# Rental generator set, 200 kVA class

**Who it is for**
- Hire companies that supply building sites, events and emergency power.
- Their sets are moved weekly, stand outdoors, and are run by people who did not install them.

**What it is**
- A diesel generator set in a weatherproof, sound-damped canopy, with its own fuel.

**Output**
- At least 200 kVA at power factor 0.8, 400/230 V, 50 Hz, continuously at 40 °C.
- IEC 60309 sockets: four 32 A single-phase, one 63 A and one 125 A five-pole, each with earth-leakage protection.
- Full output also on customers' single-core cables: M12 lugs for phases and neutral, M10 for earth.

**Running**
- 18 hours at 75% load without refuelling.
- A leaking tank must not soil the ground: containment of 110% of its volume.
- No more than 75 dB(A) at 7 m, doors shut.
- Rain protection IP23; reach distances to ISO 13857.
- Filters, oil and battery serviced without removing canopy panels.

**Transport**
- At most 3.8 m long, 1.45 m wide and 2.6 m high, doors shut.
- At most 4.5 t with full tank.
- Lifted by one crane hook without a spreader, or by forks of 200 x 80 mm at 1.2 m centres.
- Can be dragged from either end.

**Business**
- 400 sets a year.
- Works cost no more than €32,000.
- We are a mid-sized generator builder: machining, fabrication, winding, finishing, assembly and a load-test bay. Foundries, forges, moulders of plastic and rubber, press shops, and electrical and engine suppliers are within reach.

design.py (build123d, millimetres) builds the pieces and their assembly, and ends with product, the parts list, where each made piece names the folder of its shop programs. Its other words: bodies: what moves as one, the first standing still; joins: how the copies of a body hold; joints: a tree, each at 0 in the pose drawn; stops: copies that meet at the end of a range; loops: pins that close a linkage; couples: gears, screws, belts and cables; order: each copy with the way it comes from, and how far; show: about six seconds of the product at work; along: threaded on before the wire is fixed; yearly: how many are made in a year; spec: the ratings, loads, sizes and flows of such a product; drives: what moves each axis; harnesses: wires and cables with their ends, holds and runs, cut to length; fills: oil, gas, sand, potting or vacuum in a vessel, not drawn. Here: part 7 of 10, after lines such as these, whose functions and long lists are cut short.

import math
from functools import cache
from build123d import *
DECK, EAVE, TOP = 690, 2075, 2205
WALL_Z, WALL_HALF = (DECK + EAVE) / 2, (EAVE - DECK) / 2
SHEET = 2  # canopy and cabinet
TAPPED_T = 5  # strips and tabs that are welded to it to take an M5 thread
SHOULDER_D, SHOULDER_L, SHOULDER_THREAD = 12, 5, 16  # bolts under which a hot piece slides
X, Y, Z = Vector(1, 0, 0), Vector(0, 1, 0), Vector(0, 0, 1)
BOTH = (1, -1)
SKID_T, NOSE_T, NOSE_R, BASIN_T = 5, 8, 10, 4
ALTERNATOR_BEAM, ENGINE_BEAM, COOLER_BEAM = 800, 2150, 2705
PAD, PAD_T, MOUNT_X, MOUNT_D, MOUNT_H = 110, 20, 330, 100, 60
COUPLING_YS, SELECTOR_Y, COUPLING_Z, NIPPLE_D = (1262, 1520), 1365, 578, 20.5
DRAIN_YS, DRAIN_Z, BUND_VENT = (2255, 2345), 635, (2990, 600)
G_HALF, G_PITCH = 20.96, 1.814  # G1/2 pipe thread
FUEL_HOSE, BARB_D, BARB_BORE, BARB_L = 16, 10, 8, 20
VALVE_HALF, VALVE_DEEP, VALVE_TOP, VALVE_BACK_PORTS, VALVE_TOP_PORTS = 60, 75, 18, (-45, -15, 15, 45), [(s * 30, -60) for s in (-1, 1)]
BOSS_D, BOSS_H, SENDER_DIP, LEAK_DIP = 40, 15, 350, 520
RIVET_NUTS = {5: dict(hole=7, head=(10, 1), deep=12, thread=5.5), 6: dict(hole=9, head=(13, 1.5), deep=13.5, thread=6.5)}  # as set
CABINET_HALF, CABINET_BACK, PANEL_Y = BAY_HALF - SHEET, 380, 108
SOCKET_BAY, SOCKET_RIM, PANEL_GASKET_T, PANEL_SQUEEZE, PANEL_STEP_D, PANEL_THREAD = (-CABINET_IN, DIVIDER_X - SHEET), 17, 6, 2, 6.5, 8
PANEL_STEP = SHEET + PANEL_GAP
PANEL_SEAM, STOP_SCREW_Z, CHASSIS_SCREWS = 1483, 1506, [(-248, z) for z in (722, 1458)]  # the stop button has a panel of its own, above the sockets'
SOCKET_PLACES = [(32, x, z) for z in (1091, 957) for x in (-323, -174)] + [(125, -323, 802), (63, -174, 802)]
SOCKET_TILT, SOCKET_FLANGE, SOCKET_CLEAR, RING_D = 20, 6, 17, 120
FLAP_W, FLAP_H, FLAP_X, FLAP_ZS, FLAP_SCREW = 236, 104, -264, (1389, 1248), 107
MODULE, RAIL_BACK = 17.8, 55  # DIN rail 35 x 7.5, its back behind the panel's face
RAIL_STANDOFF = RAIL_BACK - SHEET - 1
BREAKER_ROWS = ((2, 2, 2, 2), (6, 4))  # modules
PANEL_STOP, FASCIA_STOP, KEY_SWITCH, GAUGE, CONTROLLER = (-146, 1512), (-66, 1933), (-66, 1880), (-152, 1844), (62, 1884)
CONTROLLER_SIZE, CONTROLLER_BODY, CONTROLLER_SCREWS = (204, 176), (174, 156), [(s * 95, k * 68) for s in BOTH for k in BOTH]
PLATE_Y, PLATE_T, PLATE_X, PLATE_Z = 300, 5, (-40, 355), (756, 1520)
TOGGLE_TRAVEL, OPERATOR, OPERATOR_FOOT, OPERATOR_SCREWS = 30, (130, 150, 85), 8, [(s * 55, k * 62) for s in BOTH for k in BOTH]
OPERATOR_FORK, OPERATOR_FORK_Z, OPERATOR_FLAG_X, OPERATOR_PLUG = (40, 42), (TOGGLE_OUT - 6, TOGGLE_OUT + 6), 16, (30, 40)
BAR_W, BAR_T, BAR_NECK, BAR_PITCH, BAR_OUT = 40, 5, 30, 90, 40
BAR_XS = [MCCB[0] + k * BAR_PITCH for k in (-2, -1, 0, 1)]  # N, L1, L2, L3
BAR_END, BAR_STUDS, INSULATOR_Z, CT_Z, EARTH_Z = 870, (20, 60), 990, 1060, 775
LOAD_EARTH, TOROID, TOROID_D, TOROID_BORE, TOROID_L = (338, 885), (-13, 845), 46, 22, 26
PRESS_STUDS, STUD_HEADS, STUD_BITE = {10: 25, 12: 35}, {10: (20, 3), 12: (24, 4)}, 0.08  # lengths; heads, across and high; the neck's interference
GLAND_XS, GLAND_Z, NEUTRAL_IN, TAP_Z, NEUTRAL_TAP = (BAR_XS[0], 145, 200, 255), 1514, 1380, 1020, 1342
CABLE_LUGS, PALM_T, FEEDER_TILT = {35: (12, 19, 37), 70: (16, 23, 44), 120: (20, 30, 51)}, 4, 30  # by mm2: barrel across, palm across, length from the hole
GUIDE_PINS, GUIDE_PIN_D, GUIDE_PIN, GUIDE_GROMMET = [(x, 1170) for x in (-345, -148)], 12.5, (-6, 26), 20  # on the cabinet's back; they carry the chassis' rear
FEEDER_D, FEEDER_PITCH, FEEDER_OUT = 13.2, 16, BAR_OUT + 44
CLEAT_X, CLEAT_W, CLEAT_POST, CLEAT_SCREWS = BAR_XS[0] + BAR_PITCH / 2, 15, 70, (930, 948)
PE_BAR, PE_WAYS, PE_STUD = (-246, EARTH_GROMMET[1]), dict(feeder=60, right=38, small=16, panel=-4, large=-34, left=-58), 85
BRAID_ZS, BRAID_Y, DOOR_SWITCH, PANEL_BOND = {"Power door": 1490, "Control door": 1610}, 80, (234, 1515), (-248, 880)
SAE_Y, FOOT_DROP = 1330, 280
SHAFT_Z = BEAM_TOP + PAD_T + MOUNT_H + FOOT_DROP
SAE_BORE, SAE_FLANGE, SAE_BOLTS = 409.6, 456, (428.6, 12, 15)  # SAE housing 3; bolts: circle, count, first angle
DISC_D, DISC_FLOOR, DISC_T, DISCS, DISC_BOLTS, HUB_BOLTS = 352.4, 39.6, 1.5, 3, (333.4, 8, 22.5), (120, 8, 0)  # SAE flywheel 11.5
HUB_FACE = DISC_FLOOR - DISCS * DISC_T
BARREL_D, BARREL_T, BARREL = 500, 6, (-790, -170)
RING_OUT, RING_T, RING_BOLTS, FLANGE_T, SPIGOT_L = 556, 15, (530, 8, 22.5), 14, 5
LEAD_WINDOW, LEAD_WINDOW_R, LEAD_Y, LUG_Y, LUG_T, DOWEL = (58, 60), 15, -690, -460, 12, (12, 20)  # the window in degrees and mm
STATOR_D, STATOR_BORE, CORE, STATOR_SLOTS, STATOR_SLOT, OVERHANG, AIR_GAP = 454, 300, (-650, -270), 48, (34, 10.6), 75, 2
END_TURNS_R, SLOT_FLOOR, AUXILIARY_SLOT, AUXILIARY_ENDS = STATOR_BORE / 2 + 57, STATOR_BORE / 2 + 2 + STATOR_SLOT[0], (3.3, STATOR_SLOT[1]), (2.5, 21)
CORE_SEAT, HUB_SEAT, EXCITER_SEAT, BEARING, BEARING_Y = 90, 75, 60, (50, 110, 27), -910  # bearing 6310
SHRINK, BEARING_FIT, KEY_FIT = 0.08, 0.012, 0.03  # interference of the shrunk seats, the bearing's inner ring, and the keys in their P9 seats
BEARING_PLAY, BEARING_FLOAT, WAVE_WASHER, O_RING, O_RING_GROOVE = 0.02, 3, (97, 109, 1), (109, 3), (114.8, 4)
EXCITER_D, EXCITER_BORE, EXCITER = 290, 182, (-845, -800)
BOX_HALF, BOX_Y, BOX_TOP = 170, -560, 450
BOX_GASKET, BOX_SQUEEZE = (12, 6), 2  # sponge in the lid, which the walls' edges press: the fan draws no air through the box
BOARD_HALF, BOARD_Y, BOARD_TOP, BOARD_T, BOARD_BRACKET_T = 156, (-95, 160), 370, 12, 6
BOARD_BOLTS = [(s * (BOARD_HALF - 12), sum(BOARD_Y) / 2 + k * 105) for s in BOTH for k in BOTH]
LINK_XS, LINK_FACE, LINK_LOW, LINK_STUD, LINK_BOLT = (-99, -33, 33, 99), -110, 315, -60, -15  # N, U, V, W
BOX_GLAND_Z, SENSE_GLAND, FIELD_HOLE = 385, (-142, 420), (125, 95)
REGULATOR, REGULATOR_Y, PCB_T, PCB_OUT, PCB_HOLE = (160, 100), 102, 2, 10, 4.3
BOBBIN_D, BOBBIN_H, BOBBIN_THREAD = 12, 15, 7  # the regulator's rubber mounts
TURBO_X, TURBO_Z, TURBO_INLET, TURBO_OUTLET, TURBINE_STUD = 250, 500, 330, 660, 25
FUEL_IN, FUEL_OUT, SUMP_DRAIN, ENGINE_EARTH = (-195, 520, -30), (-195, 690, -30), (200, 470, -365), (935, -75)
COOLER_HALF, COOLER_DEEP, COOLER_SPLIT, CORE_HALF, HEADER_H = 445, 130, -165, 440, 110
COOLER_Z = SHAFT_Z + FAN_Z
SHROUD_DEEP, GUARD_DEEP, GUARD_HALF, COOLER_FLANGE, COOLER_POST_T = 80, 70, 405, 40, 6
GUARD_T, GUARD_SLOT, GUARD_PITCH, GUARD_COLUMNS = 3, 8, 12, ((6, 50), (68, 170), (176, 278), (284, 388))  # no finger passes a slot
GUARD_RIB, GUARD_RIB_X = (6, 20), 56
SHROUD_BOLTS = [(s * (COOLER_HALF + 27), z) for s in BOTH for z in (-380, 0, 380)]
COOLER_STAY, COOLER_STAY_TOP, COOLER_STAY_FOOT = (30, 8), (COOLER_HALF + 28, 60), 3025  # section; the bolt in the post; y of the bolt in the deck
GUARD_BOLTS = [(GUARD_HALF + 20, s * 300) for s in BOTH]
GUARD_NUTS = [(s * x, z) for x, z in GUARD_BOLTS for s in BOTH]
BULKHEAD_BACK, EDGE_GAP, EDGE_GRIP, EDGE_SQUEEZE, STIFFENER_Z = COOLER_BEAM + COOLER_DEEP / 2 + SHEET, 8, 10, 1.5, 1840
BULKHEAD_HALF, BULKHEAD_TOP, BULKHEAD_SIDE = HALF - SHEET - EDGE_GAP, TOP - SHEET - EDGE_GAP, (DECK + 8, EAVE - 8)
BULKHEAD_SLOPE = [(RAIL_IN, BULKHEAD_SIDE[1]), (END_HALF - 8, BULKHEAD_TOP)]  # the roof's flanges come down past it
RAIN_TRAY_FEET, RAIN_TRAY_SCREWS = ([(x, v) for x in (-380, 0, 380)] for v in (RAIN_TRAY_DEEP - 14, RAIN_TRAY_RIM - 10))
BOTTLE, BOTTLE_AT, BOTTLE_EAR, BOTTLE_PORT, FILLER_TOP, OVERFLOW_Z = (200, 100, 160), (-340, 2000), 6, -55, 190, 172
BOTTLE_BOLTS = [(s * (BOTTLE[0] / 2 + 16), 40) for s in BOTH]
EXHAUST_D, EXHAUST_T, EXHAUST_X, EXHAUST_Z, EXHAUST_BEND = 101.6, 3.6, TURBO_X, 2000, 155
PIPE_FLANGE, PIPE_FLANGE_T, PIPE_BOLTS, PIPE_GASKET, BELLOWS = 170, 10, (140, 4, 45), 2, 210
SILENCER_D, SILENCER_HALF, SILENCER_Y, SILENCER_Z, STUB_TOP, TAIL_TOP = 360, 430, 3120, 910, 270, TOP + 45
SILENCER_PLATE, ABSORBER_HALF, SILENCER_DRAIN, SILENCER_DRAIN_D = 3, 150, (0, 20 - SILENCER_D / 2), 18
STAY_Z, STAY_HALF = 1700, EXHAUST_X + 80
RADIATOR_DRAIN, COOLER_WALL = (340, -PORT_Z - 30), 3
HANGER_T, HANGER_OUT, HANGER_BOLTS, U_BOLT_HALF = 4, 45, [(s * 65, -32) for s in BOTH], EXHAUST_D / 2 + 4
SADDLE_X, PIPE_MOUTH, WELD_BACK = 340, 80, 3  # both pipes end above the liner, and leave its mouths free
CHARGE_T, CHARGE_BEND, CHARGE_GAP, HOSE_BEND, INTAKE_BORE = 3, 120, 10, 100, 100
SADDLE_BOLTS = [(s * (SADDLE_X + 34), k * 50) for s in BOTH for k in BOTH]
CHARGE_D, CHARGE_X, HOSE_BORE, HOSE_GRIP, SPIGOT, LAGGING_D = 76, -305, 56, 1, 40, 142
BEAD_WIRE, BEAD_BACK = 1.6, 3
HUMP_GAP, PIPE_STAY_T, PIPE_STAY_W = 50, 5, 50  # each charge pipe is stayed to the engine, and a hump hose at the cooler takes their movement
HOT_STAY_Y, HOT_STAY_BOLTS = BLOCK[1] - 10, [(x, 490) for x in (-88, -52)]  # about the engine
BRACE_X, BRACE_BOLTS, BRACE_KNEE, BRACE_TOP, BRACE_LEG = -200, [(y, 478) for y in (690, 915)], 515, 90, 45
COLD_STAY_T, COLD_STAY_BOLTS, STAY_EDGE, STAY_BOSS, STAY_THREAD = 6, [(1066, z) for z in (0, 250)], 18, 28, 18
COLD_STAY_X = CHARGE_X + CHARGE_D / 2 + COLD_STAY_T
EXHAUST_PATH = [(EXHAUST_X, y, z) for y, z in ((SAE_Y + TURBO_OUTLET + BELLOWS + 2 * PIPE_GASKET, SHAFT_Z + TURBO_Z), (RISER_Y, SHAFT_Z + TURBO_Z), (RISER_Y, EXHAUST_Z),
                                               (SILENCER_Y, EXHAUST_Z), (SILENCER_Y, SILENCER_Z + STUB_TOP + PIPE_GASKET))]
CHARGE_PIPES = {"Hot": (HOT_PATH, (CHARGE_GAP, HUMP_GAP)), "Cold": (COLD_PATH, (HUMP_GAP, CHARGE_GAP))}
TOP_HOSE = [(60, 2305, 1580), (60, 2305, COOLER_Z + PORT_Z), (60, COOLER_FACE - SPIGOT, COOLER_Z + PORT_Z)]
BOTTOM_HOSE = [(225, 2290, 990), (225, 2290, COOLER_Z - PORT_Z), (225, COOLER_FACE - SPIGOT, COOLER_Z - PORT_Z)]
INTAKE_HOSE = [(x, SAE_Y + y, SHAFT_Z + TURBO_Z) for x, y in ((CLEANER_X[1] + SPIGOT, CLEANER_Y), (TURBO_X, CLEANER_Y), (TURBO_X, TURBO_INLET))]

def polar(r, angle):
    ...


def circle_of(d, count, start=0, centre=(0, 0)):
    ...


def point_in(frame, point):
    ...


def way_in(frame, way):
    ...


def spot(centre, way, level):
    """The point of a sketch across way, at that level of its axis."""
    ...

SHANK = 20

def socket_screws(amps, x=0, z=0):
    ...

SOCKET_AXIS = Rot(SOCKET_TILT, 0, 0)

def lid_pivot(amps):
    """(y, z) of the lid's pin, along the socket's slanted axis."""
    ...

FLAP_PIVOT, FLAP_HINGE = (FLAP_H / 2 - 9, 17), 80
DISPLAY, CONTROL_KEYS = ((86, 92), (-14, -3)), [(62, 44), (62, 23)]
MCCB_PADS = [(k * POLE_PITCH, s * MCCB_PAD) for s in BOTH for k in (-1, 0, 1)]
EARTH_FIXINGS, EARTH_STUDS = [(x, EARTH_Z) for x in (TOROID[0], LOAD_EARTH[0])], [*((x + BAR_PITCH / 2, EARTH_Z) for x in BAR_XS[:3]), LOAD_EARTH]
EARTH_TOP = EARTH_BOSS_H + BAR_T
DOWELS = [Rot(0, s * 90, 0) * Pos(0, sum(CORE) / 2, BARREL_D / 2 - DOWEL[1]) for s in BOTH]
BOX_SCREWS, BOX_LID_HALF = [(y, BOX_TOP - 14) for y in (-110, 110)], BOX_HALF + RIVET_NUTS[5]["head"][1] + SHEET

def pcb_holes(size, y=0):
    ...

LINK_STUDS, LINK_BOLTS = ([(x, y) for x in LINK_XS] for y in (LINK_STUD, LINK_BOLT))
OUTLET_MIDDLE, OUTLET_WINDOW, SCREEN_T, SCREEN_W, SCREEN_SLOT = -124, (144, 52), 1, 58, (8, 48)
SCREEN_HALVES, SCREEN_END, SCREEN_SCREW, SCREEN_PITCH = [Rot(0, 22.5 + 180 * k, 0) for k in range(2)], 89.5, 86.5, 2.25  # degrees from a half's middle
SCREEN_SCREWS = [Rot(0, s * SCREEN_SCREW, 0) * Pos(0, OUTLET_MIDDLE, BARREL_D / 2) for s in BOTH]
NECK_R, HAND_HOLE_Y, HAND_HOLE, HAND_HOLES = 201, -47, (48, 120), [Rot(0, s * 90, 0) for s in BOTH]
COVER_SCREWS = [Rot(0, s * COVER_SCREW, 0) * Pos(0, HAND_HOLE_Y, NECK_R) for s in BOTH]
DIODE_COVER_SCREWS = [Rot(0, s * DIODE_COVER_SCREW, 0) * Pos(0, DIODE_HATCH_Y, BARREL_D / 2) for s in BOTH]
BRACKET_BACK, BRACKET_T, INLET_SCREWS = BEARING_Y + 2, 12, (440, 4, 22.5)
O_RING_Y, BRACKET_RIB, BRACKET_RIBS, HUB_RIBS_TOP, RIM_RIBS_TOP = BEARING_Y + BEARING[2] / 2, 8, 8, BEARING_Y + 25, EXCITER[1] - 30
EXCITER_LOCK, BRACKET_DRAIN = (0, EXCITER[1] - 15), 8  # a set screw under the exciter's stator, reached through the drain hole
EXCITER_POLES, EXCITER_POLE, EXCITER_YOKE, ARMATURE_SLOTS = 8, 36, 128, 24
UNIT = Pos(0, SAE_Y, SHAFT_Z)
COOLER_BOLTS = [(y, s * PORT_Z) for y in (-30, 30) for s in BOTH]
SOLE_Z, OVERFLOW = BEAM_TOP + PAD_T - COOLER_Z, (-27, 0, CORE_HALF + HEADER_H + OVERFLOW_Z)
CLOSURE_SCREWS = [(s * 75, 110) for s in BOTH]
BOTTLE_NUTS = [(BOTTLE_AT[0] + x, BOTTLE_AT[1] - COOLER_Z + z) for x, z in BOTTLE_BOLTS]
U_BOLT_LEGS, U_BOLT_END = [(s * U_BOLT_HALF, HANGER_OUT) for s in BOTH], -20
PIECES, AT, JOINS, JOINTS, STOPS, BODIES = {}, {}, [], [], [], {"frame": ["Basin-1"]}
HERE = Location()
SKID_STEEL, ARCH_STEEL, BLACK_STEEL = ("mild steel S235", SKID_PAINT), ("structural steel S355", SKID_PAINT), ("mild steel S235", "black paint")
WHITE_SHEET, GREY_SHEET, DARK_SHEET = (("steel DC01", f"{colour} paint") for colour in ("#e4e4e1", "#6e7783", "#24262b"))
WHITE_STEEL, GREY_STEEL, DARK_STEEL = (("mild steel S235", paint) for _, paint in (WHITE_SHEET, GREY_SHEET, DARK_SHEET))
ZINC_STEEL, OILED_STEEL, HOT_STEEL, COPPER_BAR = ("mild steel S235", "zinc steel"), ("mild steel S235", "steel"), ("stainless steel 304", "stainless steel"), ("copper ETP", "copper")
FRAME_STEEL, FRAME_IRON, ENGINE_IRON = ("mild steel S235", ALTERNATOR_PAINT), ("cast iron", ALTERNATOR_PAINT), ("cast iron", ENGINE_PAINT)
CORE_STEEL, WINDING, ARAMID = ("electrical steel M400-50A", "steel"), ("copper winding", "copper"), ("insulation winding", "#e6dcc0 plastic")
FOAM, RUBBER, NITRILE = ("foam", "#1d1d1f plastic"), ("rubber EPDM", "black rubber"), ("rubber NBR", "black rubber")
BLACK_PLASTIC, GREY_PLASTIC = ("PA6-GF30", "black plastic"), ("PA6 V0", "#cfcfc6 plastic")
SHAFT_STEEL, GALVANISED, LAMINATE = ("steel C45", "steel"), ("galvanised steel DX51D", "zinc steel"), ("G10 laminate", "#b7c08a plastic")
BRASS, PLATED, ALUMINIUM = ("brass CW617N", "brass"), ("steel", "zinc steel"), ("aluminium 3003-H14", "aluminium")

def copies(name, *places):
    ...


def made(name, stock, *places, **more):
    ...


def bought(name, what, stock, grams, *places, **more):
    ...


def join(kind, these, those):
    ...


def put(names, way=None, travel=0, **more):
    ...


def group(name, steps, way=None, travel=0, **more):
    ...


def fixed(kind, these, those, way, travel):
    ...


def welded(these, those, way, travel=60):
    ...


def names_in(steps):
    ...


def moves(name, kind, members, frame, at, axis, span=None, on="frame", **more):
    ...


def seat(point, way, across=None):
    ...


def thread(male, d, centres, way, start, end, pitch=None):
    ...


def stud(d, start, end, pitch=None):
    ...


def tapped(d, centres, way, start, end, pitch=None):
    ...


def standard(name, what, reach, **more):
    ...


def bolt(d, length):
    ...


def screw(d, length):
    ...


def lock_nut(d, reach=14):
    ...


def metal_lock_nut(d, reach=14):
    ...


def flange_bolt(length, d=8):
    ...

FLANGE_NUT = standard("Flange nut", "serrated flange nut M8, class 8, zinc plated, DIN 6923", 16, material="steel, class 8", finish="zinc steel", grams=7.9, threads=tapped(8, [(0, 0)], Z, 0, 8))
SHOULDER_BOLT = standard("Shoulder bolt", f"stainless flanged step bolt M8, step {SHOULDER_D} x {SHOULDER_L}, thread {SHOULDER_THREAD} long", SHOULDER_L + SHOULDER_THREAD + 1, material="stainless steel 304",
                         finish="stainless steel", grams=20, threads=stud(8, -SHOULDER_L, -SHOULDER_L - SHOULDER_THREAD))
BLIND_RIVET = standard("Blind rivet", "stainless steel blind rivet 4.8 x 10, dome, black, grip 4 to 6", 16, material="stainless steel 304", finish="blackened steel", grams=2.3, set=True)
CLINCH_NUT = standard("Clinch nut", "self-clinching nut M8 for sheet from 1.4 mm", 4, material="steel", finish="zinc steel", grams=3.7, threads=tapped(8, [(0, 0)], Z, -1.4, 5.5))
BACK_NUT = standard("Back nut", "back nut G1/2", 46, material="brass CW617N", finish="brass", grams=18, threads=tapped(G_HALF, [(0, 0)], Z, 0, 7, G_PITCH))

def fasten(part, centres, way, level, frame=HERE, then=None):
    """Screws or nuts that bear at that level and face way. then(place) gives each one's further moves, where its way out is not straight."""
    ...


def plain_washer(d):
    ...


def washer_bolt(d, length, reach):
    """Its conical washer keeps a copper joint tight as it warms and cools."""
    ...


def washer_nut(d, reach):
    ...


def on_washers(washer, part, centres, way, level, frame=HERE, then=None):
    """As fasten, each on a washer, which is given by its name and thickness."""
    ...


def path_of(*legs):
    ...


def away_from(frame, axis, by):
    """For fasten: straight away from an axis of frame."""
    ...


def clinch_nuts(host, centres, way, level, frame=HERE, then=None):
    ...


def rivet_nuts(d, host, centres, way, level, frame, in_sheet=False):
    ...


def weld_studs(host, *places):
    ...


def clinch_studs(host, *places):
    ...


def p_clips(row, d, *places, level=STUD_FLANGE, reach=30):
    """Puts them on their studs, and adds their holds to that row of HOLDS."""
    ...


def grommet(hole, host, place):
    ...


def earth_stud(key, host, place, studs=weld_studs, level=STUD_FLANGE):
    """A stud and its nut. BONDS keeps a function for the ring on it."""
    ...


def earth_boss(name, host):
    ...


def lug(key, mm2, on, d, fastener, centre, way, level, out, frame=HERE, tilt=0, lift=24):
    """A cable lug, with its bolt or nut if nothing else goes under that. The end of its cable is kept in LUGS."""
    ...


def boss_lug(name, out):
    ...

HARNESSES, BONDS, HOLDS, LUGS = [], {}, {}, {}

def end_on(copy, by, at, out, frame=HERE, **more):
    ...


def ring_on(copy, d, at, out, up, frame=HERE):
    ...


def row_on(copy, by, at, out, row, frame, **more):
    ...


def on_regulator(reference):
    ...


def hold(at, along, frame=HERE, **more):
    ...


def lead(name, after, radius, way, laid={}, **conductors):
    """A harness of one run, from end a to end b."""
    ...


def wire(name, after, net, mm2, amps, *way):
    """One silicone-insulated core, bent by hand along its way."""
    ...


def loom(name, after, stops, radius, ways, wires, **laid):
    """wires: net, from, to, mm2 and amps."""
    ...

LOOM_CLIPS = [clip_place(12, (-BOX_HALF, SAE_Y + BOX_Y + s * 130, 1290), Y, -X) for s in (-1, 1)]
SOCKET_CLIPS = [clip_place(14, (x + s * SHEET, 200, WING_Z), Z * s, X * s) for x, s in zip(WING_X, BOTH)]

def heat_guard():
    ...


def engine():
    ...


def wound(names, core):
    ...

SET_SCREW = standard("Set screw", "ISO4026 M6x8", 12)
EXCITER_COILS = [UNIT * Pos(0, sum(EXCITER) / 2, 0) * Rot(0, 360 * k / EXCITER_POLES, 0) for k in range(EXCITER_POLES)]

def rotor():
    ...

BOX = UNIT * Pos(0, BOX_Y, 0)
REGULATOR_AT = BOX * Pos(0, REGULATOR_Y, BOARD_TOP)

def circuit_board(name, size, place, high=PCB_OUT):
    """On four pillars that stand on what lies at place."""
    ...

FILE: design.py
def terminal_board():
    top, under, low = BOARD_TOP + BAR_T, BOARD_TOP - BOARD_T, [(x, LINK_LOW) for x in LINK_XS]
    steps = put(made("Terminal board", LAMINATE, BOX * Pos(0, 0, BOARD_TOP)))
    for net, x in zip("NUVW", LINK_XS):
        link = made("Terminal link", COPPER_BAR, BOX * Pos(x, 0, 0))
        steps += group(f"link {net}", put(link) + press_studs(12, link, [(x, LINK_STUD)], BOARD_TOP, BOX), Z, 90)
    small_bolts = fasten(flange_bolt(30), LINK_BOLTS, -Z, under, BOX)
    steps += small_bolts + fasten(lock_nut(8, 22), LINK_BOLTS, Z, top, BOX)
    for k, (net, x) in enumerate(zip("NUVW", LINK_XS)):
        LUGS[f"sensing {net}"] = ring_on(small_bolts[0]["put"][k], 8, (x, LINK_BOLT, top), Y, Z, BOX)
        steps += lug(f"link {net}", 120, f"Terminal link-{k + 1}", 12, washer_nut(12, 30), (x, LINK_STUD), Z, top, -Y, BOX, lift=32)
        steps += lug(f"stator {net}", 120, f"Terminal link-{k + 1}", 12, bolt(12, 30), (x, LINK_LOW), -Y, LINK_FACE, -Z, BOX)
    steps += fasten(washer_nut(12, 24), low, Y, LINK_FACE + BAR_T, BOX)
    steps += put(bought("Regulator mount", f"waisted bobbin mount {BOBBIN_D} x {BOBBIN_H}, 45 Shore A, M4 stud and socket", ("steel and rubber", "black rubber"), 6,
                        *(REGULATOR_AT * Pos(*p) for p in pcb_holes(REGULATOR)), threads=stud(4, 0, -10) + tapped(4, [(0, 0)], Z, BOBBIN_H, BOBBIN_H - BOBBIN_THREAD)), Z, 30)
    steps += circuit_board("Voltage regulator", REGULATOR, REGULATOR_AT, BOBBIN_H)
    sensing_leads(steps)
    return group("terminal board", steps, Z, 170) + fasten((flange_bolt(20, 6)[0], 110), BOARD_BOLTS, Z, BOARD_TOP, BOX)


def stator_wiring(after):
    for net, x in zip("NUVW", LINK_XS):
        top = math.sqrt(END_TURNS_R ** 2 - x ** 2)
        wire(f"Stator lead {net}", after, net, 120, 318, end_on("Stator winding-1", "lead", (x, LINK_FACE - 10, top), Z, BOX), LUGS[f"stator {net}"])


def sensing_leads(after):
    stops = {"J1": on_regulator("J1"), **{net: LUGS[f"sensing {net}"] for net in "NUVW"}}
    loom("Sensing leads", after, stops, 16, [("J1", 20, point_in(BOX, (x, LINK_BOLT + 28, BOARD_TOP + 12)), net) for net, x in zip("NUVW", LINK_XS)],
         [(net, f"J1.{k + 1}", f"{net}.1", 1.5, 0.1) for k, net in enumerate("NUVW")])


def exciter_wiring(after):
    """Its eight coils in series; their leads and the auxiliary winding's go through the barrel's window to the regulator."""
    coil = lambda k, s: end_on(f"Exciter coil-{k % EXCITER_POLES + 1}", "lead", (12 * s, (EXCITER[1] - EXCITER[0]) / 2 + 15, 112), Y, EXCITER_COILS[k % EXCITER_POLES])
    for k in range(1, EXCITER_POLES):
        wire(f"Exciter link {k}", after, f"F{k}", 1.5, 6.2, coil(k, 1), 11, 11, coil(k + 1, -1))
    radial, hole = spot(polar(1, 72), Y, 0), lambda z: point_in(BOX, (*FIELD_HOLE, z))
    x, _, z = radial * (END_TURNS_R + 3.5)
    riser = lambda z: point_in(UNIT, (x, LEAD_Y + 10, z))
    stops = {"first": coil(0, 1), "last": coil(1, -1), "lacing": hold((x, LEAD_Y - 12, z), Y, UNIT, by="tape", on="Stator winding-1"), "window": hold(riser(255), Z), "J3": on_regulator("J3"),
             "auxiliary": row_on("Auxiliary winding-1", "lead", radial * (END_TURNS_R + AUXILIARY_ENDS[0]) + Y * (CORE[0] - 18), radial, radial.cross(Y), UNIT, pitch=4)}
    ways = [("first", 18, 42, "lacing"), ("last", 18, 42, "lacing"), ("lacing", 22, "window", riser(285), hole(300), hole(stops["J3"]["at"][2] - SHAFT_Z), "J3"), ("auxiliary", 15, 18, "window")]
    loom("Exciter leads", after, stops, 22, ways, [("X1", "J3.1", "auxiliary.1", 1.5, 4), ("X2", "J3.2", "auxiliary.2", 1.5, 4), ("F+", "J3.3", "first.1", 1.5, 6.2), ("F-", "J3.4", "last.1", 1.5, 6.2)],
         dressed=True)


def alternator():
    barrel = made("Barrel", FRAME_STEEL, UNIT)
    rings = made("Barrel ring", FRAME_STEEL, UNIT * Pos(0, BARREL[0], 0), UNIT * Pos(0, BARREL[1] - RING_T, 0))
    steps = put(barrel) + welded(rings[:1], barrel, -Y) + welded(rings[1:], barrel, Y)
    steps += welded(made("Alternator foot", FRAME_STEEL, Pos(0, ALTERNATOR_BEAM, SHAFT_Z)), barrel, -Z, 160)
    steps += welded(made("Lifting lug", FRAME_STEEL, *(UNIT * Pos(0, LUG_Y, 0) * Rot(0, s * 58, 0) for s in BOTH)), barrel, Z, 200)
    walls = []
    for name, place in (("Terminal box wall", BOX), ("Gland wall", BOX * Rot(0, 0, 180))):
        wall = made(name, FRAME_STEEL, place)
        bracket = made("Board bracket", FRAME_STEEL, place * Pos(BOX_HALF - SHEET, sum(BOARD_Y) / 2 * way_in(place, Y).Y, BOARD_TOP - BOARD_T))
        steps += welded(wall, barrel + walls, Z, 300) + welded(bracket, wall, Z, 140) + rivet_nuts(5, wall, BOX_SCREWS, X, BOX_HALF, place, True)
        walls += wall
    steps += weld_studs(wall, *LOOM_CLIPS) + earth_boss("alternator", ["Alternator foot-1"]) + boss_lug("alternator", -Z)
    core = made("Stator core", CORE_STEEL, UNIT)
    join("press", core, barrel)
    paper = made("Slot insulation", ARAMID, UNIT)
    steps += group("stator", put(core) + wound(paper, core) + wound(made("Auxiliary winding", WINDING, UNIT), paper) + wound(made("Stator winding", WINDING, UNIT), paper), Y, 580)
    for place in DOWELS:
        steps += fixed("press", copies(standard("Stator dowel", "ISO2338 {}x{}".format(*DOWEL), 0)[0], UNIT * place), barrel + core, way_in(place, Z), 60)
    steps += terminal_board()
    stator_wiring(steps)
    steps += group("rotor", rotor(), Y, 770)
    steps += put(made("Adaptor", FRAME_IRON, UNIT), Y, 240)
    for half in SCREEN_HALVES:
        steps += put(made("Outlet screen", ZINC_STEEL, UNIT * half), way_in(half, Z), 300)
        for place in SCREEN_SCREWS:
            steps += fasten(screw(5, 10), [(0, 0)], Z, SCREEN_T, UNIT * half * place)
    steps += fasten(bolt(10, 30), circle_of(*RING_BOLTS), Y, BARREL[1] + FLANGE_T, UNIT)
    bracket, field = made("End bracket", FRAME_IRON, UNIT), made("Exciter stator", CORE_STEEL, UNIT)
    join("press", field, bracket)
    inner = put(bracket) + group("exciter field", put(field) + wound(made("Exciter coil", WINDING, *EXCITER_COILS), field), Y, 100)
    inner += fasten(SET_SCREW, [EXCITER_LOCK], -Z, -(EXCITER_D + SHRINK) / 2 - 8, UNIT)
    inner += put(bought("Wave washer", "bearing preload wave washer for a bore of 110, 400 N", ("spring steel", "blackened spring steel"), 15, UNIT * seat((0, BEARING_Y - BEARING_FLOAT, 0), Y), flexible=True), Y, 150)
    inner += put(copies(standard("O-ring", "ORING {}x{}".format(*O_RING), 0, material="rubber NBR")[0], UNIT * seat((0, O_RING_Y, 0), Y)), Y, 150)
    steps += group("end bracket", inner, -Y, 160) + fasten(bolt(10, 30), circle_of(*RING_BOLTS), -Y, BARREL[0] - FLANGE_T, UNIT)
    exciter_wiring(steps)
    steps += put(made("Diode cover", ZINC_STEEL, UNIT * HAND_HOLES[0]), X, 80)
    for place in DIODE_COVER_SCREWS:
        steps += fasten(screw(5, 10), [(0, 0)], Z, SCREEN_T, UNIT * HAND_HOLES[0] * place)
    return steps + put(made("Inlet screen", ZINC_STEEL, UNIT * Pos(0, BRACKET_BACK, 0)), -Y, 40) + fasten(screw(5, 12), circle_of(*INLET_SCREWS), -Y, BRACKET_BACK - SHEET, UNIT)


def terminal_box_lid():
    lid = made("Terminal box lid", FRAME_STEEL, BOX * Pos(0, 0, BOX_TOP))
    steps = group("terminal box lid", put(lid) + fixed("glue", made("Box gasket", FOAM, BOX * Pos(0, 0, BOX_TOP - BOX_SQUEEZE)), lid, -Z, 40), Z, 40)
    return steps + [step for s in BOTH for step in fasten(screw(5, 12), BOX_SCREWS, X * s, s * BOX_LID_HALF, BOX)]


def power_unit():
    steps = engine() + group("alternator", alternator(), -Y, 300)
    through_hand_hole = lambda at: [Vector(math.copysign(DISC_BOLTS[0] / 2, at.X) - at.X, 0, SHAFT_Z - at.Z), X * math.copysign(120, at.X)]
    disc_screw = standard("Disc screw", "low-head socket screw M10 x 20, class 10.9, with locking patch, DIN 6912", 79, material="steel, class 10.9", finish="blackened steel", grams=19, threads=stud(10, 0, -20))
    disc_bolts = fasten(disc_screw, circle_of(*DISC_BOLTS), -Y, HUB_FACE, UNIT, through_hand_hole)  # the crank is barred round to bring each hole to a hand hole
    BODIES["crank"] += names_in(disc_bolts)
    steps += fasten(bolt(10, 30), circle_of(*SAE_BOLTS), -Y, -14, UNIT, away_from(UNIT, Y, 80)) + disc_bolts
    for side in HAND_HOLES:
        steps += put(made("Hand hole cover", ZINC_STEEL, UNIT * side), way_in(side, Z), 80)
        for place in COVER_SCREWS:
            steps += fasten(screw(5, 10), [(0, 0)], Z, SCREEN_T, UNIT * side * place)
    nuts = [step for y, t in ((ALTERNATOR_BEAM, 8), (ENGINE_BEAM, 10)) for step in on_washers(plain_washer(16), lock_nut(16, 40), [(s * MOUNT_X, y) for s in BOTH], Z, SHAFT_Z - FOOT_DROP + t)]
    return group("power unit", steps, Z, 400) + nuts


def path_ends(path):
    """Places at both spigots' mouths, z pointing along the pipe."""
    return [seat(a, Vector(b) - Vector(a)) for a, b in ((path[0], path[1]), (path[-1], path[-2]))]


def clips(bore, places, hose):
    names = bought(f"Hose clip {bore}", f"worm-drive hose clip {bore + 10}", ("stainless steel 304", "stainless steel"), 20 + bore // 4, *places, flexible=True)
    join("clamp", names, hose)
    return put(names, in_place="opened")


def cooling():
    pack = Pos(0, COOLER_BEAM, COOLER_Z)
    half, unit = COOLER_DEEP / 2, "cooling pack: radiator 95 kW and charge-air cooler 35 kW, side by side"
    sole = made("Cooler sole", BLACK_STEEL, pack * Pos(0, 0, SOLE_Z))
    steps = put(sole) + welded(made("Cooler post", BLACK_STEEL, *(pack * Rot(0, 0, turn) * Pos(COOLER_HALF, 0, 0) for turn in (0, 180))), sole, Z)
    steps += put([name for piece, s, grams in (("Radiator", 1, 42000), ("Charge cooler", -1, 19000))
                  for name in bought(piece, unit, ALUMINIUM, grams, pack, threads=tapped(8, COOLER_BOLTS, X, s * COOLER_HALF, s * (COOLER_HALF - 22)))], -Y, 150)
    for s in BOTH:
        steps += fasten(flange_bolt(20), COOLER_BOLTS, X * s, s * (COOLER_HALF + COOLER_POST_T), pack)
    shroud = made("Fan shroud", DARK_SHEET, pack * Pos(0, -half, 0))
    steps += group("shroud", put(shroud) + rivet_nuts(5, shroud, GUARD_NUTS, -Y, -half - SHROUD_DEEP, pack, True), -Y, 60) + fasten(flange_bolt(10, 6), SHROUD_BOLTS, -Y, -half - SHEET, pack)
    bulkhead = made("Bulkhead", WHITE_SHEET, pack * Pos(0, half, 0))
    weldment = put(bulkhead) + welded(made("Stiffener", WHITE_SHEET, seat((0, BULKHEAD_BACK, STIFFENER_Z), Y)), bulkhead, Y)
    weldment += clinch_nuts(bulkhead, BOTTLE_NUTS, Y, half + SHEET, pack)
    steps += group("bulkhead", weldment, Y, 30) + fasten(flange_bolt(10, 6), SHROUD_BOLTS, Y, half + SHEET, pack)
    place = Pos(spot(BOTTLE_AT, Y, BULKHEAD_BACK - SHEET))
    steps += put(bought("Expansion bottle", "coolant expansion bottle 2.7 L with vented cap, hose 10", ("PP", "#e9e6d8 plastic"), 380, place), -Y, 200) + fasten((flange_bolt(16)[0], 140), BOTTLE_BOLTS, -Y, -BOTTLE_EAR, place)
    tray = Pos(0, BULKHEAD_BACK, DECK)
    steps += put(made("Rain tray", GALVANISED, tray), Y, 60) + fasten(screw(5, 12), RAIN_TRAY_SCREWS, Y, SHEET, tray) + fasten(lock_nut(5, 240), RAIN_TRAY_SCREWS, -Y, -SHEET, tray)
    steps = group("cooling pack", steps, path=[[0, 100, 0], [0, 0, 1100]])
    steps += on_washers(plain_washer(16), bolt(16, 30), [(s * MOUNT_X, 0) for s in BOTH], Z, SOLE_Z + 8, pack, lambda at: [Z * 60, Y * -88, X * math.copysign(320, at.X)])
    steps += fasten(screw(5, 12), RAIN_TRAY_FEET, Z, SHEET, tray)
    (x, z), t = COOLER_STAY_TOP, COOLER_STAY[1]
    steps += put(made("Cooler stay", ZINC_STEEL, *(tray * Pos(s * x, 0, 0) for s in BOTH)), Y, 60)
    steps += fasten(flange_bolt(20), [(s * x, z) for s in BOTH], Y, half + SHEET + t, pack) + fasten(flange_bolt(16), [(s * x, COOLER_STAY_FOOT) for s in BOTH], Z, DECK + t)
    for k, turn in enumerate((0, 180)):
        place = pack * Pos(0, -half - SHROUD_DEEP - RIVET_NUTS[5]["head"][1], 0) * Rot(0, turn, 0)
        guard = made("Fan guard", DARK_STEEL, place)
        weldment = put(guard) + welded(made("Guard rib", DARK_STEEL, place * Pos(GUARD_RIB_X, GUARD_T - GUARD_DEEP, 0)), guard, Y, 80)
        steps += group(f"fan guard {k + 1}", weldment, way_in(place, X), 620) + fasten(screw(5, 16), GUARD_BOLTS, -Y, -GUARD_T, place)
    for name, path, bore, grams, ends, way in (("Top hose", TOP_HOSE, HOSE_BORE, 650, ["Engine block-1", "Radiator-1"], Z - Y), ("Bottom hose", BOTTOM_HOSE, HOSE_BORE, 550, ["Engine block-1", "Radiator-1"], X),
                                               ("Intake hose", INTAKE_HOSE, INTAKE_BORE, 1140, ["Air cleaner-1", "Compressor-1"], X - Y)):
        hose = bought(name, f"moulded {name.lower()}, bore {bore}", RUBBER, grams, Pos(path[0]))
        steps += fixed("clamp", hose, ends, way.normalized(), 90) + clips(bore, [end * Pos(0, 0, -20) for end in path_ends(path)], hose)
    stays = {"Hot": [("Hot pipe stay", -Z, flange_bolt(16), HOT_STAY_BOLTS, Y, HOT_STAY_Y + PIPE_STAY_T), ("Hot pipe brace", -Z, bolt(10, 20), BRACE_BOLTS, -X, BRACE_X - PIPE_STAY_T)],
             "Cold": [("Cold pipe stay", X, bolt(10, 20), COLD_STAY_BOLTS, -X, COLD_STAY_X - COLD_STAY_T)]}
    for kind, ends, way in (("Hot", ["Compressor-1", "Charge cooler-1"], Z), ("Cold", ["Charge cooler-1", "Engine block-1"], -X)):
        name, (path, gaps) = f"{kind} charge pipe", CHARGE_PIPES[kind]
        pipe = made(name, HOT_STEEL, Pos(path[0]))
        inner, after = put(pipe), []
        for stay, stay_way, *fixing in stays[kind]:
            inner += welded(made(stay, HOT_STEEL, UNIT), pipe, stay_way)
            after += fasten(*fixing, UNIT)
        for place, gap in zip(path_ends(path), gaps):
            inner += welded(made("Hose bead", HOT_STEEL, place * Pos(0, 0, gap + BEAD_BACK)), pipe, way_in(place, -Z), 10)
        for place, gap, end in zip(path_ends(path), gaps, ends):
            sort = "Hump" if gap == HUMP_GAP else "Coupling"
            coupler = bought(f"{sort} hose", f"silicone {sort.lower()} hose {CHARGE_D} x {gap + 64}", ("silicone", "#2a55a8 plastic"), 90 + 2 * gap, place)
            join("clamp", coupler, pipe + [end])
            inner += put(coupler, way_in(place, -Z), 40)
            after += clips(CHARGE_D, [place * Pos(0, 0, z) for z in (-18, gap + 18)], coupler)
        steps += group(name.lower(), inner, way, 350) + after
    return steps


def silencer():
    drum = Pos(0, SILENCER_Y, SILENCER_Z)
    halves, face = [drum * Rot(0, 0, turn) for turn in (0, 180)], SILENCER_HALF - 4
    shell, liner = made("Silencer shell", HOT_STEEL, drum), made("Silencer liner", HOT_STEEL, drum)
    first, second = made("Silencer baffle", HOT_STEEL, *(half * Pos(ABSORBER_HALF, 0, 0) for half in halves))
    packing = bought("Silencer packing", "basalt wool sleeve in stainless mesh, 355 x 130 x 300, for 700 C", ("basalt wool", "#8a7f6a plastic"), 3100, drum)
    absorber = put(liner) + welded([first], liner, X) + put(packing, -X, 330) + welded([second], liner, -X)
    join("weld", [first, second], shell)
    steps = put(shell) + group("absorber", absorber, X, 600)
    for half in halves:
        out, drain = way_in(half, X), half * seat(spot(SILENCER_DRAIN, X, face), X)
        end = made("Silencer end", HOT_STEEL, half * Pos(face - SILENCER_PLATE, 0, 0))
        socket = bought("Weld socket", "stainless weld-on half socket G1/2", HOT_STEEL, 27, drain, threads=tapped(G_HALF, [(0, 0)], Z, 0, BOSS_H, G_PITCH))
        steps += welded(end, shell, out) + welded(socket, end, out)
    stub, tail = made("Silencer inlet", HOT_STEEL, drum * Pos(EXHAUST_X, 0, 0)), made("Tail pipe", HOT_STEEL, drum * Pos(-EXHAUST_X, 0, 0))
    steps += welded(stub + tail, shell, Z, 260) + welded(made("Pipe flange", HOT_STEEL, drum * Pos(EXHAUST_X, 0, STUB_TOP - PIPE_FLANGE_T)), stub, Z)
    steps += welded([made(name, HOT_STEEL, half * Pos(SADDLE_X, 0, 0))[0] for name, half in zip(("Silencer saddle", "Sliding saddle"), halves)], shell, -Z)
    for socket in AT["Weld socket"]:  # for rain and condensate
        steps += put(copies("Drain plug", socket * Pos(0, 0, BOSS_H)), way_in(socket, Z), 20)
    fast, free = ([(x, SILENCER_Y + y) for x, y in SADDLE_BOLTS if s * x > 0] for s in BOTH)
    steps = group("silencer", steps, Z, 1550) + fasten(flange_bolt(20), fast, -Z, DECK - SKID_T) + fasten(FLANGE_NUT, fast, Z, DECK + 4)
    return steps + fasten(SHOULDER_BOLT, free, Z, DECK + SHOULDER_L, then=lambda at: [X * -120]) + fasten(FLANGE_NUT, free, -Z, DECK - SKID_T)


def u_bolt(place):
    steps = put(bought("U-bolt", "U-bolt M8 for a pipe of 102, stainless", HOT_STEEL, 125, place, threads=thread(True, 8, U_BOLT_LEGS, Z, 15, U_BOLT_END)), way_in(place, Z), 140)
    return steps + fasten(metal_lock_nut(8, 40), U_BOLT_LEGS, -Z, -HANGER_T, place)


SIDE_SEAL, TOP_SEAL = BULKHEAD_SIDE[1] - BULKHEAD_SIDE[0], 2 * BULKHEAD_SLOPE[1][0]


def bulkhead_seals():
    y, steps = BULKHEAD_BACK - SHEET / 2, []
    for name, length, place in (*(("Side seal", SIDE_SEAL, seat((s * BULKHEAD_HALF, y, WALL_Z), X * s)) for s in BOTH), ("Top seal", TOP_SEAL, seat((0, y, BULKHEAD_TOP), Z, Y))):
        seal = bought(name, f"clip-on edge seal with a bulb, for 2 mm sheet, {length} long", RUBBER, length // 10, place, flexible=True)
        steps += fixed("clamp", seal, ["Bulkhead-1"], way_in(place, Z), 30)
    return steps


def exhaust():
    (start, end), t, ring = path_ends(EXHAUST_PATH), PIPE_FLANGE_T, circle_of(*PIPE_BOLTS)
    turbine = start * Pos(0, 0, -BELLOWS - PIPE_GASKET)
    past_pipe = lambda at: [X * math.copysign(50, at.X - EXHAUST_X), Z * (TOP - at.Z)]
    gasket = lambda place: bought("Flange gasket", "reinforced graphite flange gasket DN 100", ("graphite", "dark grey plastic"), 70, place * Pos(0, 0, -PIPE_GASKET))
    # Bolts and nuts of A286 grow as the flanges do, and keep their preload and their lock to 650 C.
    hot = {"material": "stainless steel A286", "finish": "stainless steel"}
    hot_bolt, hot_nut = standard("Bolt M10x35", "ISO4017 M10x35", 37, **hot), metal_lock_nut(10, 16)
    PIECES[hot_nut[0]].update(hot, bought="all-metal prevailing-torque nut M10, heat-resisting A286")
    over_studs = path_of(Y * (TURBINE_STUD + 2), Z * 200)
    steps = silencer() + put(gasket(turbine), path=over_studs) + put(bought("Exhaust bellows", f"flanged two-ply exhaust bellows DN 100 x {BELLOWS}", HOT_STEEL, 3700, turbine), path=over_studs)
    steps += fasten(hot_nut, ring, Z, t, turbine, past_pipe)
    pipe = made("Exhaust pipe", HOT_STEEL, Pos(EXHAUST_PATH[0]))
    steps += put(gasket(start), Z, 200) + put(gasket(end), Z, 200) + group("exhaust pipe", put(pipe) + [step for place in (start, end) for step in welded(copies("Pipe flange", place), pipe, way_in(place, -Z))], Z, 1100)
    for place in (start, end):
        steps += fasten(hot_bolt, ring, Z, t, place, past_pipe) + fasten(hot_nut, ring, -Z, -t - PIPE_GASKET, place, past_pipe)
    place = Pos(EXHAUST_X, BULKHEAD_BACK, EXHAUST_Z)
    steps += put(made("Pipe closure", WHITE_SHEET, place), Z, 210) + fasten(screw(5, 12), CLOSURE_SCREWS, Y, SHEET, place) + fasten(lock_nut(5), CLOSURE_SCREWS, -Y, -SHEET, place) + bulkhead_seals()
    place = place * Pos(0, 0, -EXHAUST_D / 2)
    steps += put(made("Exhaust hanger", HOT_STEEL, place), path=path_of(Z * -5, Y * 40, X * 450)) + fasten(SHOULDER_BOLT, HANGER_BOLTS, Y, SHOULDER_L, place, lambda at: [Y * 60])
    steps += fasten(FLANGE_NUT, HANGER_BOLTS, -Y, -SHEET, place) + u_bolt(place)
    place = seat((0, SILENCER_Y + EXHAUST_D / 2, STAY_Z), -Y)
    steps += put(made("Tail pipe stay", HOT_STEEL, place), Y, 300) + u_bolt(place * Pos(EXHAUST_X, 0, 0)) + u_bolt(place * Pos(-EXHAUST_X, 0, 0))
    lagging = bought("Exhaust lagging", "exhaust lagging, glass-fibre felt 20 thick, wrapped and banded", ("glass-fibre felt", "#b9b6ad plastic"), 1800, Pos(EXHAUST_PATH[0]))
    bands = [seat(Vector(EXHAUST_PATH[1]) + Z * (EXHAUST_BEND + 20), Z, -X), *(seat((EXHAUST_X, COOLER_BEAM + y, EXHAUST_Z), Y) for y in (-150, 30))]
    return steps + put(lagging, in_place="wound") + clips(LAGGING_D - 10, bands, lagging) + heat_guard()

def hoses(after):
    """Fuel from the tank or the couplings through the selector to the engine and back; oil and coolant drains to the rail; the radiator's overflow."""
    supply_1, supply_2, return_1, return_2, drain = HOLDS["hoses"]
    valve = AT["Selector body"][0]
    outside_in, to_engine, from_engine, outside_back = (end_on("Selector body-1", "fitting", (x, 0, -VALVE_DEEP), -Z, valve) for x in VALVE_BACK_PORTS)
    tank_in, tank_back = (end_on("Selector body-1", "fitting", (x, VALVE_TOP, z), Y, valve) for x, z in VALVE_TOP_PORTS)
    dip_tube = lambda k: end_on(f"Dip tube-{k + 1}", "fitting", (0, 0, 10), Z, AT["Dip tube"][k])
    on_rail = lambda name, k: end_on(f"{name}-{k + 1}", "fitting", (0, 0, -SHANK), -Z, AT[name][k])
    loop = lambda y, wide: [(270, y, COUPLING_Z), (270, y + wide, COUPLING_Z), (390, y + wide, COUPLING_Z)]
    low = supply_1["at"][2]
    ways = {"Pick-up hose": [dip_tube(0), 139, 115, tank_in], "Tank return hose": [tank_back, 115, 139, dip_tube(1)],
            "Outside supply hose": [outside_in, *loop(outside_in["at"][1], -136), 60, on_rail("Fuel coupling", 0)],
            "Outside return hose": [outside_back, *loop(outside_back["at"][1], 136), 60, on_rail("Fuel coupling", 1)],
            "Engine supply hose": [to_engine, 90, 90, supply_1, 285, (-225, 1500, low), supply_2, 230, 150, end_on("Lift pump-1", "fitting", FUEL_IN, -Z, UNIT)],
            "Engine return hose": [from_engine, 90, 90, return_1, 235, (-175, 1560, low), return_2, 240, 150, end_on("Injection pump-1", "fitting", FUEL_OUT, -Z, UNIT)],
            "Oil drain hose": [end_on("Sump-1", "fitting", SUMP_DRAIN, Y, UNIT), 55, 50, drain, DRAIN_YS[0] - ENGINE_BEAM, 110, on_rail("Drain outlet", 0)],
            "Coolant overflow hose": [end_on("Radiator-1", "fitting", OVERFLOW, -X, AT["Radiator"][0]), 65, 65,
                                      end_on("Expansion bottle-1", "fitting", (BOTTLE[0] / 2, -BOTTLE[1] / 2, BOTTLE_PORT), X, AT["Expansion bottle"][0])],
            "Coolant drain hose": [end_on("Radiator-1", "fitting", spot(RADIATOR_DRAIN, Y, 2 - COOLER_DEEP / 2), -Y, AT["Radiator"][0]), 110, 185, on_rail("Drain outlet", 1)]}
    for name, way in ways.items():
        lead(name, after, 80, way, cables=[{"kind": ("black EPDM coolant" if "Coolant" in name else "black NBR fuel and oil") + " push-lock hose, bore 10", "d": FUEL_HOSE, "from": "a", "to": "b"}])
    return after


def on_panel(x, z, y=PANEL_Y):
    return seat((x, y, z), -Y)


def panel_switch(name, place, key=False, t=SHEET):
    """A stop button or the key switch: 22 mm devices."""
    kind, what = ("Key switch", "key switch 22 mm, off and on, 2 NO blocks on a screw ring") if key else ("Stop button", "emergency stop 22 mm, latching head 40, 2 NC blocks on a screw ring")
    body = bought(f"{kind} body", what, ("PA6", "chrome" if key else "black plastic"), 14, place, threads=stud(22, -13, 0, 1.5))
    head = bought("Key", what, ("brass C260", "chrome"), 20, place) if key else bought("Stop head", what, ("PA6", "#e0343f plastic"), 14, place)
    moves(name, "hinge" if key else "slide", head, place, (0, 0, 11), -Z, (0, 90 if key else 5), holds_by=body + head)
    return put(body + head, -Y, 20) + put(bought(f"{kind} contacts", what, GREY_PLASTIC, 32, place * Pos(0, 0, SHEET - t), threads=tapped(22, [(0, 0)], Z, -14, -SHEET, 1.5)), Y, 15)


PANEL_SCREW = standard("Panel screw", f"button-head step screw M5, step {PANEL_STEP_D} x {PANEL_STEP}, thread {PANEL_THREAD} long, zinc plated", PANEL_STEP + PANEL_THREAD + 2,
                       material="steel, class 8.8", finish="zinc steel", grams=4, threads=stud(5, -PANEL_STEP, -PANEL_STEP - PANEL_THREAD))


def socket_panel():
    panel = made("Socket panel", GREY_SHEET, Pos(0, PANEL_Y, 0))
    backing = made("Socket backing", GREY_STEEL, Pos(0, PANEL_Y + SHEET, 0))
    steps = put(panel) + welded(backing, panel, Y) + earth_stud("Socket panel", backing, seat(spot(PANEL_BOND, Y, PANEL_Y + SHEET + TAPPED_T), Y))
    chassis = made("Socket chassis", GALVANISED, HERE)
    bushes = [step for centre in GUIDE_PINS for step in grommet(GUIDE_GROMMET, chassis, CHASSIS * Pos(*centre))]
    steps += group("socket chassis", put(chassis) + clinch_studs(chassis, *CHASSIS_STUDS) + bushes + p_clips("sockets", 14, *SOCKET_CLIPS, level=0), Y, 60)
    steps += fasten(screw(5, 12), CHASSIS_SCREWS, -Y, PANEL_Y) + fasten(lock_nut(5), CHASSIS_SCREWS, Y, PANEL_Y + 2 * SHEET)
    steps += put(bought("Feeder block", "shrouded distribution block, 4-pole, 250 A, 690 V, spring-cage outlets", GREY_PLASTIC, 1900, CHASSIS)
                 + bought("Earth terminal", "brass earth terminal bar, 8 ways to 35 mm2", BRASS, 290, CHASSIS * Pos(*PE_BAR)), path=path_of(Y * -30, X * -320))
    steps += fasten(lock_nut(6, 60), BLOCK_STUDS, Z, 4, CHASSIS)
    for k, (amps, x, z) in enumerate(SOCKET_PLACES):
        place = on_panel(x, z)
        axis, what = place * SOCKET_AXIS, f"angled panel socket IEC 60309, {amps} A, " + ("230 V, 3-pole" if amps == 32 else "400 V, 5-pole")
        body = bought(f"Socket {amps} A", what, GREY_PLASTIC, 8 * amps, place)
        lid = bought(f"Socket lid {amps} A", what, ("PA6 V0", "#3b78a8 plastic" if amps == 32 else "#c53c40 plastic"), amps // 2 + 20, axis)
        if amps == 125:
            lid += bought("Bayonet ring", what, ("PA6 V0", "#494b50 plastic"), 60, axis)
        past_ring = lambda at: [*away_from(place, Z, 12)(at), Y * -70]
        moves(f"socket lid {k + 1}", "hinge", lid, axis, (0, *lid_pivot(amps)), -X, (0, 120), holds_by=[body[0], lid[0]])  # a spring on its pin shuts it
        steps += put(body + lid, way_in(axis, Z), 70) + fasten(screw(5, 16), socket_screws(amps), Z, SOCKET_FLANGE, place, past_ring if amps == 125 else None)
    for k, (z, row) in enumerate(zip(FLAP_ZS, BREAKER_ROWS)):
        place, what, ends = on_panel(FLAP_X, z), "hinged breaker window, 12 modules, IP67", [(s * FLAP_SCREW, 0) for s in BOTH]
        frame = bought("Flap frame", what, ("PC", "#d6d4bd plastic"), 120, place)
        flap = bought("Flap", what, ("PC", "#8d9a99 plastic"), 70, place) + bought("Flap catch", what, ("PC", "black plastic"), 4, *(place * Pos(s * FLAP_HINGE, 0, 0) for s in BOTH))
        moves(f"breaker window {k + 1}", "hinge", flap, place, (0, *FLAP_PIVOT), -X, (0, 90), holds_by=[frame[0], flap[0]])  # its two catches keep it shut
        threads = tapped(5, [(0, 0)], Z, 0, 14) + tapped(5, [(0, 0)], Z, RAIL_STANDOFF + SHEET, RAIL_STANDOFF + SHEET - 14)
        steps += fixed("press", bought("Rail standoff", f"swage-neck hexagon standoff M5 x {RAIL_STANDOFF}, tapped at both ends", PLATED, 32,
                                       *(place * Pos(x, 0, -SHEET - RAIL_STANDOFF) for x, _ in ends), threads=threads), panel, Y, 20)
        rail = bought("DIN rail", f"DIN rail 35 x 7.5, {2 * FLAP_SCREW + 16} long", PLATED, 90, place * Pos(0, 0, -RAIL_BACK))
        inner, x = put(rail), -sum(row) * MODULE / 2
        for modules in row:
            amps, poles = {2: (32, 2), 4: (63, 4), 6: (125, 4)}[modules]
            inner += put(bought(f"Branch breaker {amps} A", f"residual-current circuit breaker {poles}-pole C{amps} 400 V", GREY_PLASTIC, 110 * modules, place * Pos(x + modules * MODULE / 2, 0, 2 - RAIL_BACK)), X, 240)
            x += modules * MODULE
        for s in BOTH:
            name, what, grams, wide = ("End stop", "clip-on end stop for a DIN rail", 9, 8) if k else ("Blank module", "clip-on blank module and end stop for a DIN rail", 18, MODULE)
            inner += fixed("clamp", bought(name, what, GREY_PLASTIC, grams, place * Pos(s * (x + wide / 2), 0, -RAIL_BACK)), rail, X * s, 60)
        steps += group(f"breaker row {k + 1}", inner, path=path_of(*((Y * 30, Z * 46, Y * 45) if k else (Y * 82,)), X * -320)) + fasten(screw(5, 10), ends, -Z, -RAIL_BACK, place)
        steps += put(frame, -Y, 80) + fasten(screw(5, 16), ends, Z, 8, place) + put(flap, -Y, 80)
    socket_wiring(steps)
    return steps


def control_fascia():
    fascia, place, what = made("Control fascia", DARK_SHEET, Pos(0, PANEL_Y, 0)), on_panel(*CONTROLLER), "generator controller 12 V 8 W with display and earth-leakage relay"
    controller = bought("Controller", what, ("PC-ABS V0", "#565d67 plastic"), 1100, place, threads=tapped(4, CONTROLLER_SCREWS, Z, 0, 7))
    gauge, ring = (bought(name, "fuel gauge 52 mm, 12 V", BLACK_PLASTIC, grams, on_panel(*GAUGE), threads=thread(male, 52, [(0, 0)], Z, -SHEET, end, 1.5))
                   for name, grams, male, end in (("Fuel gauge", 100, True, -45), ("Gauge ring", 10, False, -SHEET - 12)))
    face = bought("Display", what, ("PC", "#a9ab90 plastic"), 40, place * Pos(*DISPLAY[1]))
    for name, colour, centre in zip(("Start key", "Stop key"), ("#45a86a", "#b8484e"), CONTROL_KEYS):
        face += bought(name, what, ("PC", f"{colour} plastic"), 2, place * Pos(*centre))
    steps = put(fascia) + earth_stud("fascia", fascia, FASCIA_STUD, clinch_studs, 0)
    steps += put(controller + face, -Y, 80) + fasten((screw(4, 8)[0], 70), CONTROLLER_SCREWS, -Z, -SHEET, place) + put(gauge, -Y, 60) + put(ring, Y, 70)
    return steps + panel_switch("fascia stop", on_panel(*FASCIA_STOP)) + panel_switch("key", on_panel(*KEY_SWITCH), True)


def press_studs(d, bar, centres, level, frame):
    studs = bought(f"Press stud M{d}", f"headed press-in busbar stud M{d}, {PRESS_STUDS[d]} long, class 8.8, knurled neck", PLATED, {10: 23, 12: 46}[d], *(frame * Pos(*c, level) for c in centres),
                   threads=stud(d, BAR_T, PRESS_STUDS[d]))
    return fixed("press", studs, bar, way_in(frame, -Z), PRESS_STUDS[d] + 2)


def load_bar(name, x, flip=HERE):
    """With the fixed stud that takes its load cable."""
    bar = made(name, COPPER_BAR, PLATE * Pos(x, BAR_END, BAR_OUT) * flip)
    return put(bar) + press_studs(12, bar, [(x, BAR_END + BAR_STUDS[0])], BAR_OUT, PLATE)


def bar_terminals(breaker):
    """Lugs on the breaker and the bars, and the nuts for the load cables."""
    top, neutral, neutral_tap, steps = BAR_OUT + BAR_T, (BAR_XS[0], NEUTRAL_IN), (BAR_XS[0], NEUTRAL_TAP), []
    for k, (net, centre) in enumerate(zip("UVW", MCCB_PADS)):
        steps += lug(f"main {net}", 120, f"Breaker pad-{k + 1}", 10, washer_bolt(10, 20, 90), centre, Z, BAR_OUT, Y, breaker)
    steps += lug("main N", 120, "Neutral bar-1", 12, bolt(12, 30), neutral, Z, top, Y, PLATE) + fasten(washer_nut(12, 23), [neutral], -Z, BAR_OUT, PLATE)
    for key, centre, out in (("feeder N", neutral_tap, -X), ("star", (BAR_XS[0], TAP_Z), (-3, -4, 0))):
        steps += lug(key, 70, "Neutral bar-1", 8, flange_bolt(20), centre, Z, top, out, PLATE)
    for net, bar, x, rise in zip(("L1", "L2", "L3"), ("Outer bar-1", "Middle bar-1", "Outer bar-2"), BAR_XS[1:], (1, -2, -3)):
        steps += lug(f"feeder {net}", 70, bar, 8, flange_bolt(20), (x, TAP_Z), Z, top, (-4, rise, 0), PLATE, FEEDER_TILT)
    steps += fasten(FLANGE_NUT, [neutral_tap, *((x, TAP_Z) for x in BAR_XS)], -Z, BAR_OUT, PLATE)
    steps += lug("star earth", 70, "Earth bar-1", 10, bolt(10, 20), EARTH_FIXINGS[0], Z, EARTH_TOP, Y, PLATE) + fasten(bolt(10, 16), EARTH_FIXINGS[1:], Z, EARTH_TOP, PLATE)
    for (key, mm2, out), centre in zip((("feeder PE", 35, (-2, -1, 0)), ("shell", 70, (-3, -1, 0)), ("frame", 70, (-3, -1, 0))), EARTH_STUDS):
        steps += lug(key, mm2, "Earth bar-1", 10, washer_nut(10, 20) if mm2 > 35 else lock_nut(10, 20), centre, Z, EARTH_TOP, out, PLATE)
    return steps + fasten(washer_nut(12, 32), [(x, BAR_END + BAR_STUDS[0]) for x in BAR_XS], Z, top, PLATE) + fasten(washer_nut(10, 22), [LOAD_EARTH], Z, EARTH_TOP, PLATE)


PLATE = on_panel(0, 0, PLATE_Y)
CLEAT = PLATE * Pos(CLEAT_X, 0, FEEDER_OUT)


def breaker_operator(place):
    what = "motor operator for a 400 A breaker, self-resetting, 12 V 24 W"
    case, fork = bought("Operator case", what, GREY_PLASTIC, 2700, place), bought("Operator fork", what, ("steel", "#d9b421 paint"), 130, place)
    moves("breaker operator", "slide", fork, place, (0, 0, OPERATOR_FORK_Z[0]), Y, (0, TOGGLE_TRAVEL))
    return put(case + fork, -Y, 40) + fasten((screw(5, 16)[0], 100), OPERATOR_SCREWS, Z, OPERATOR_FOOT, place)
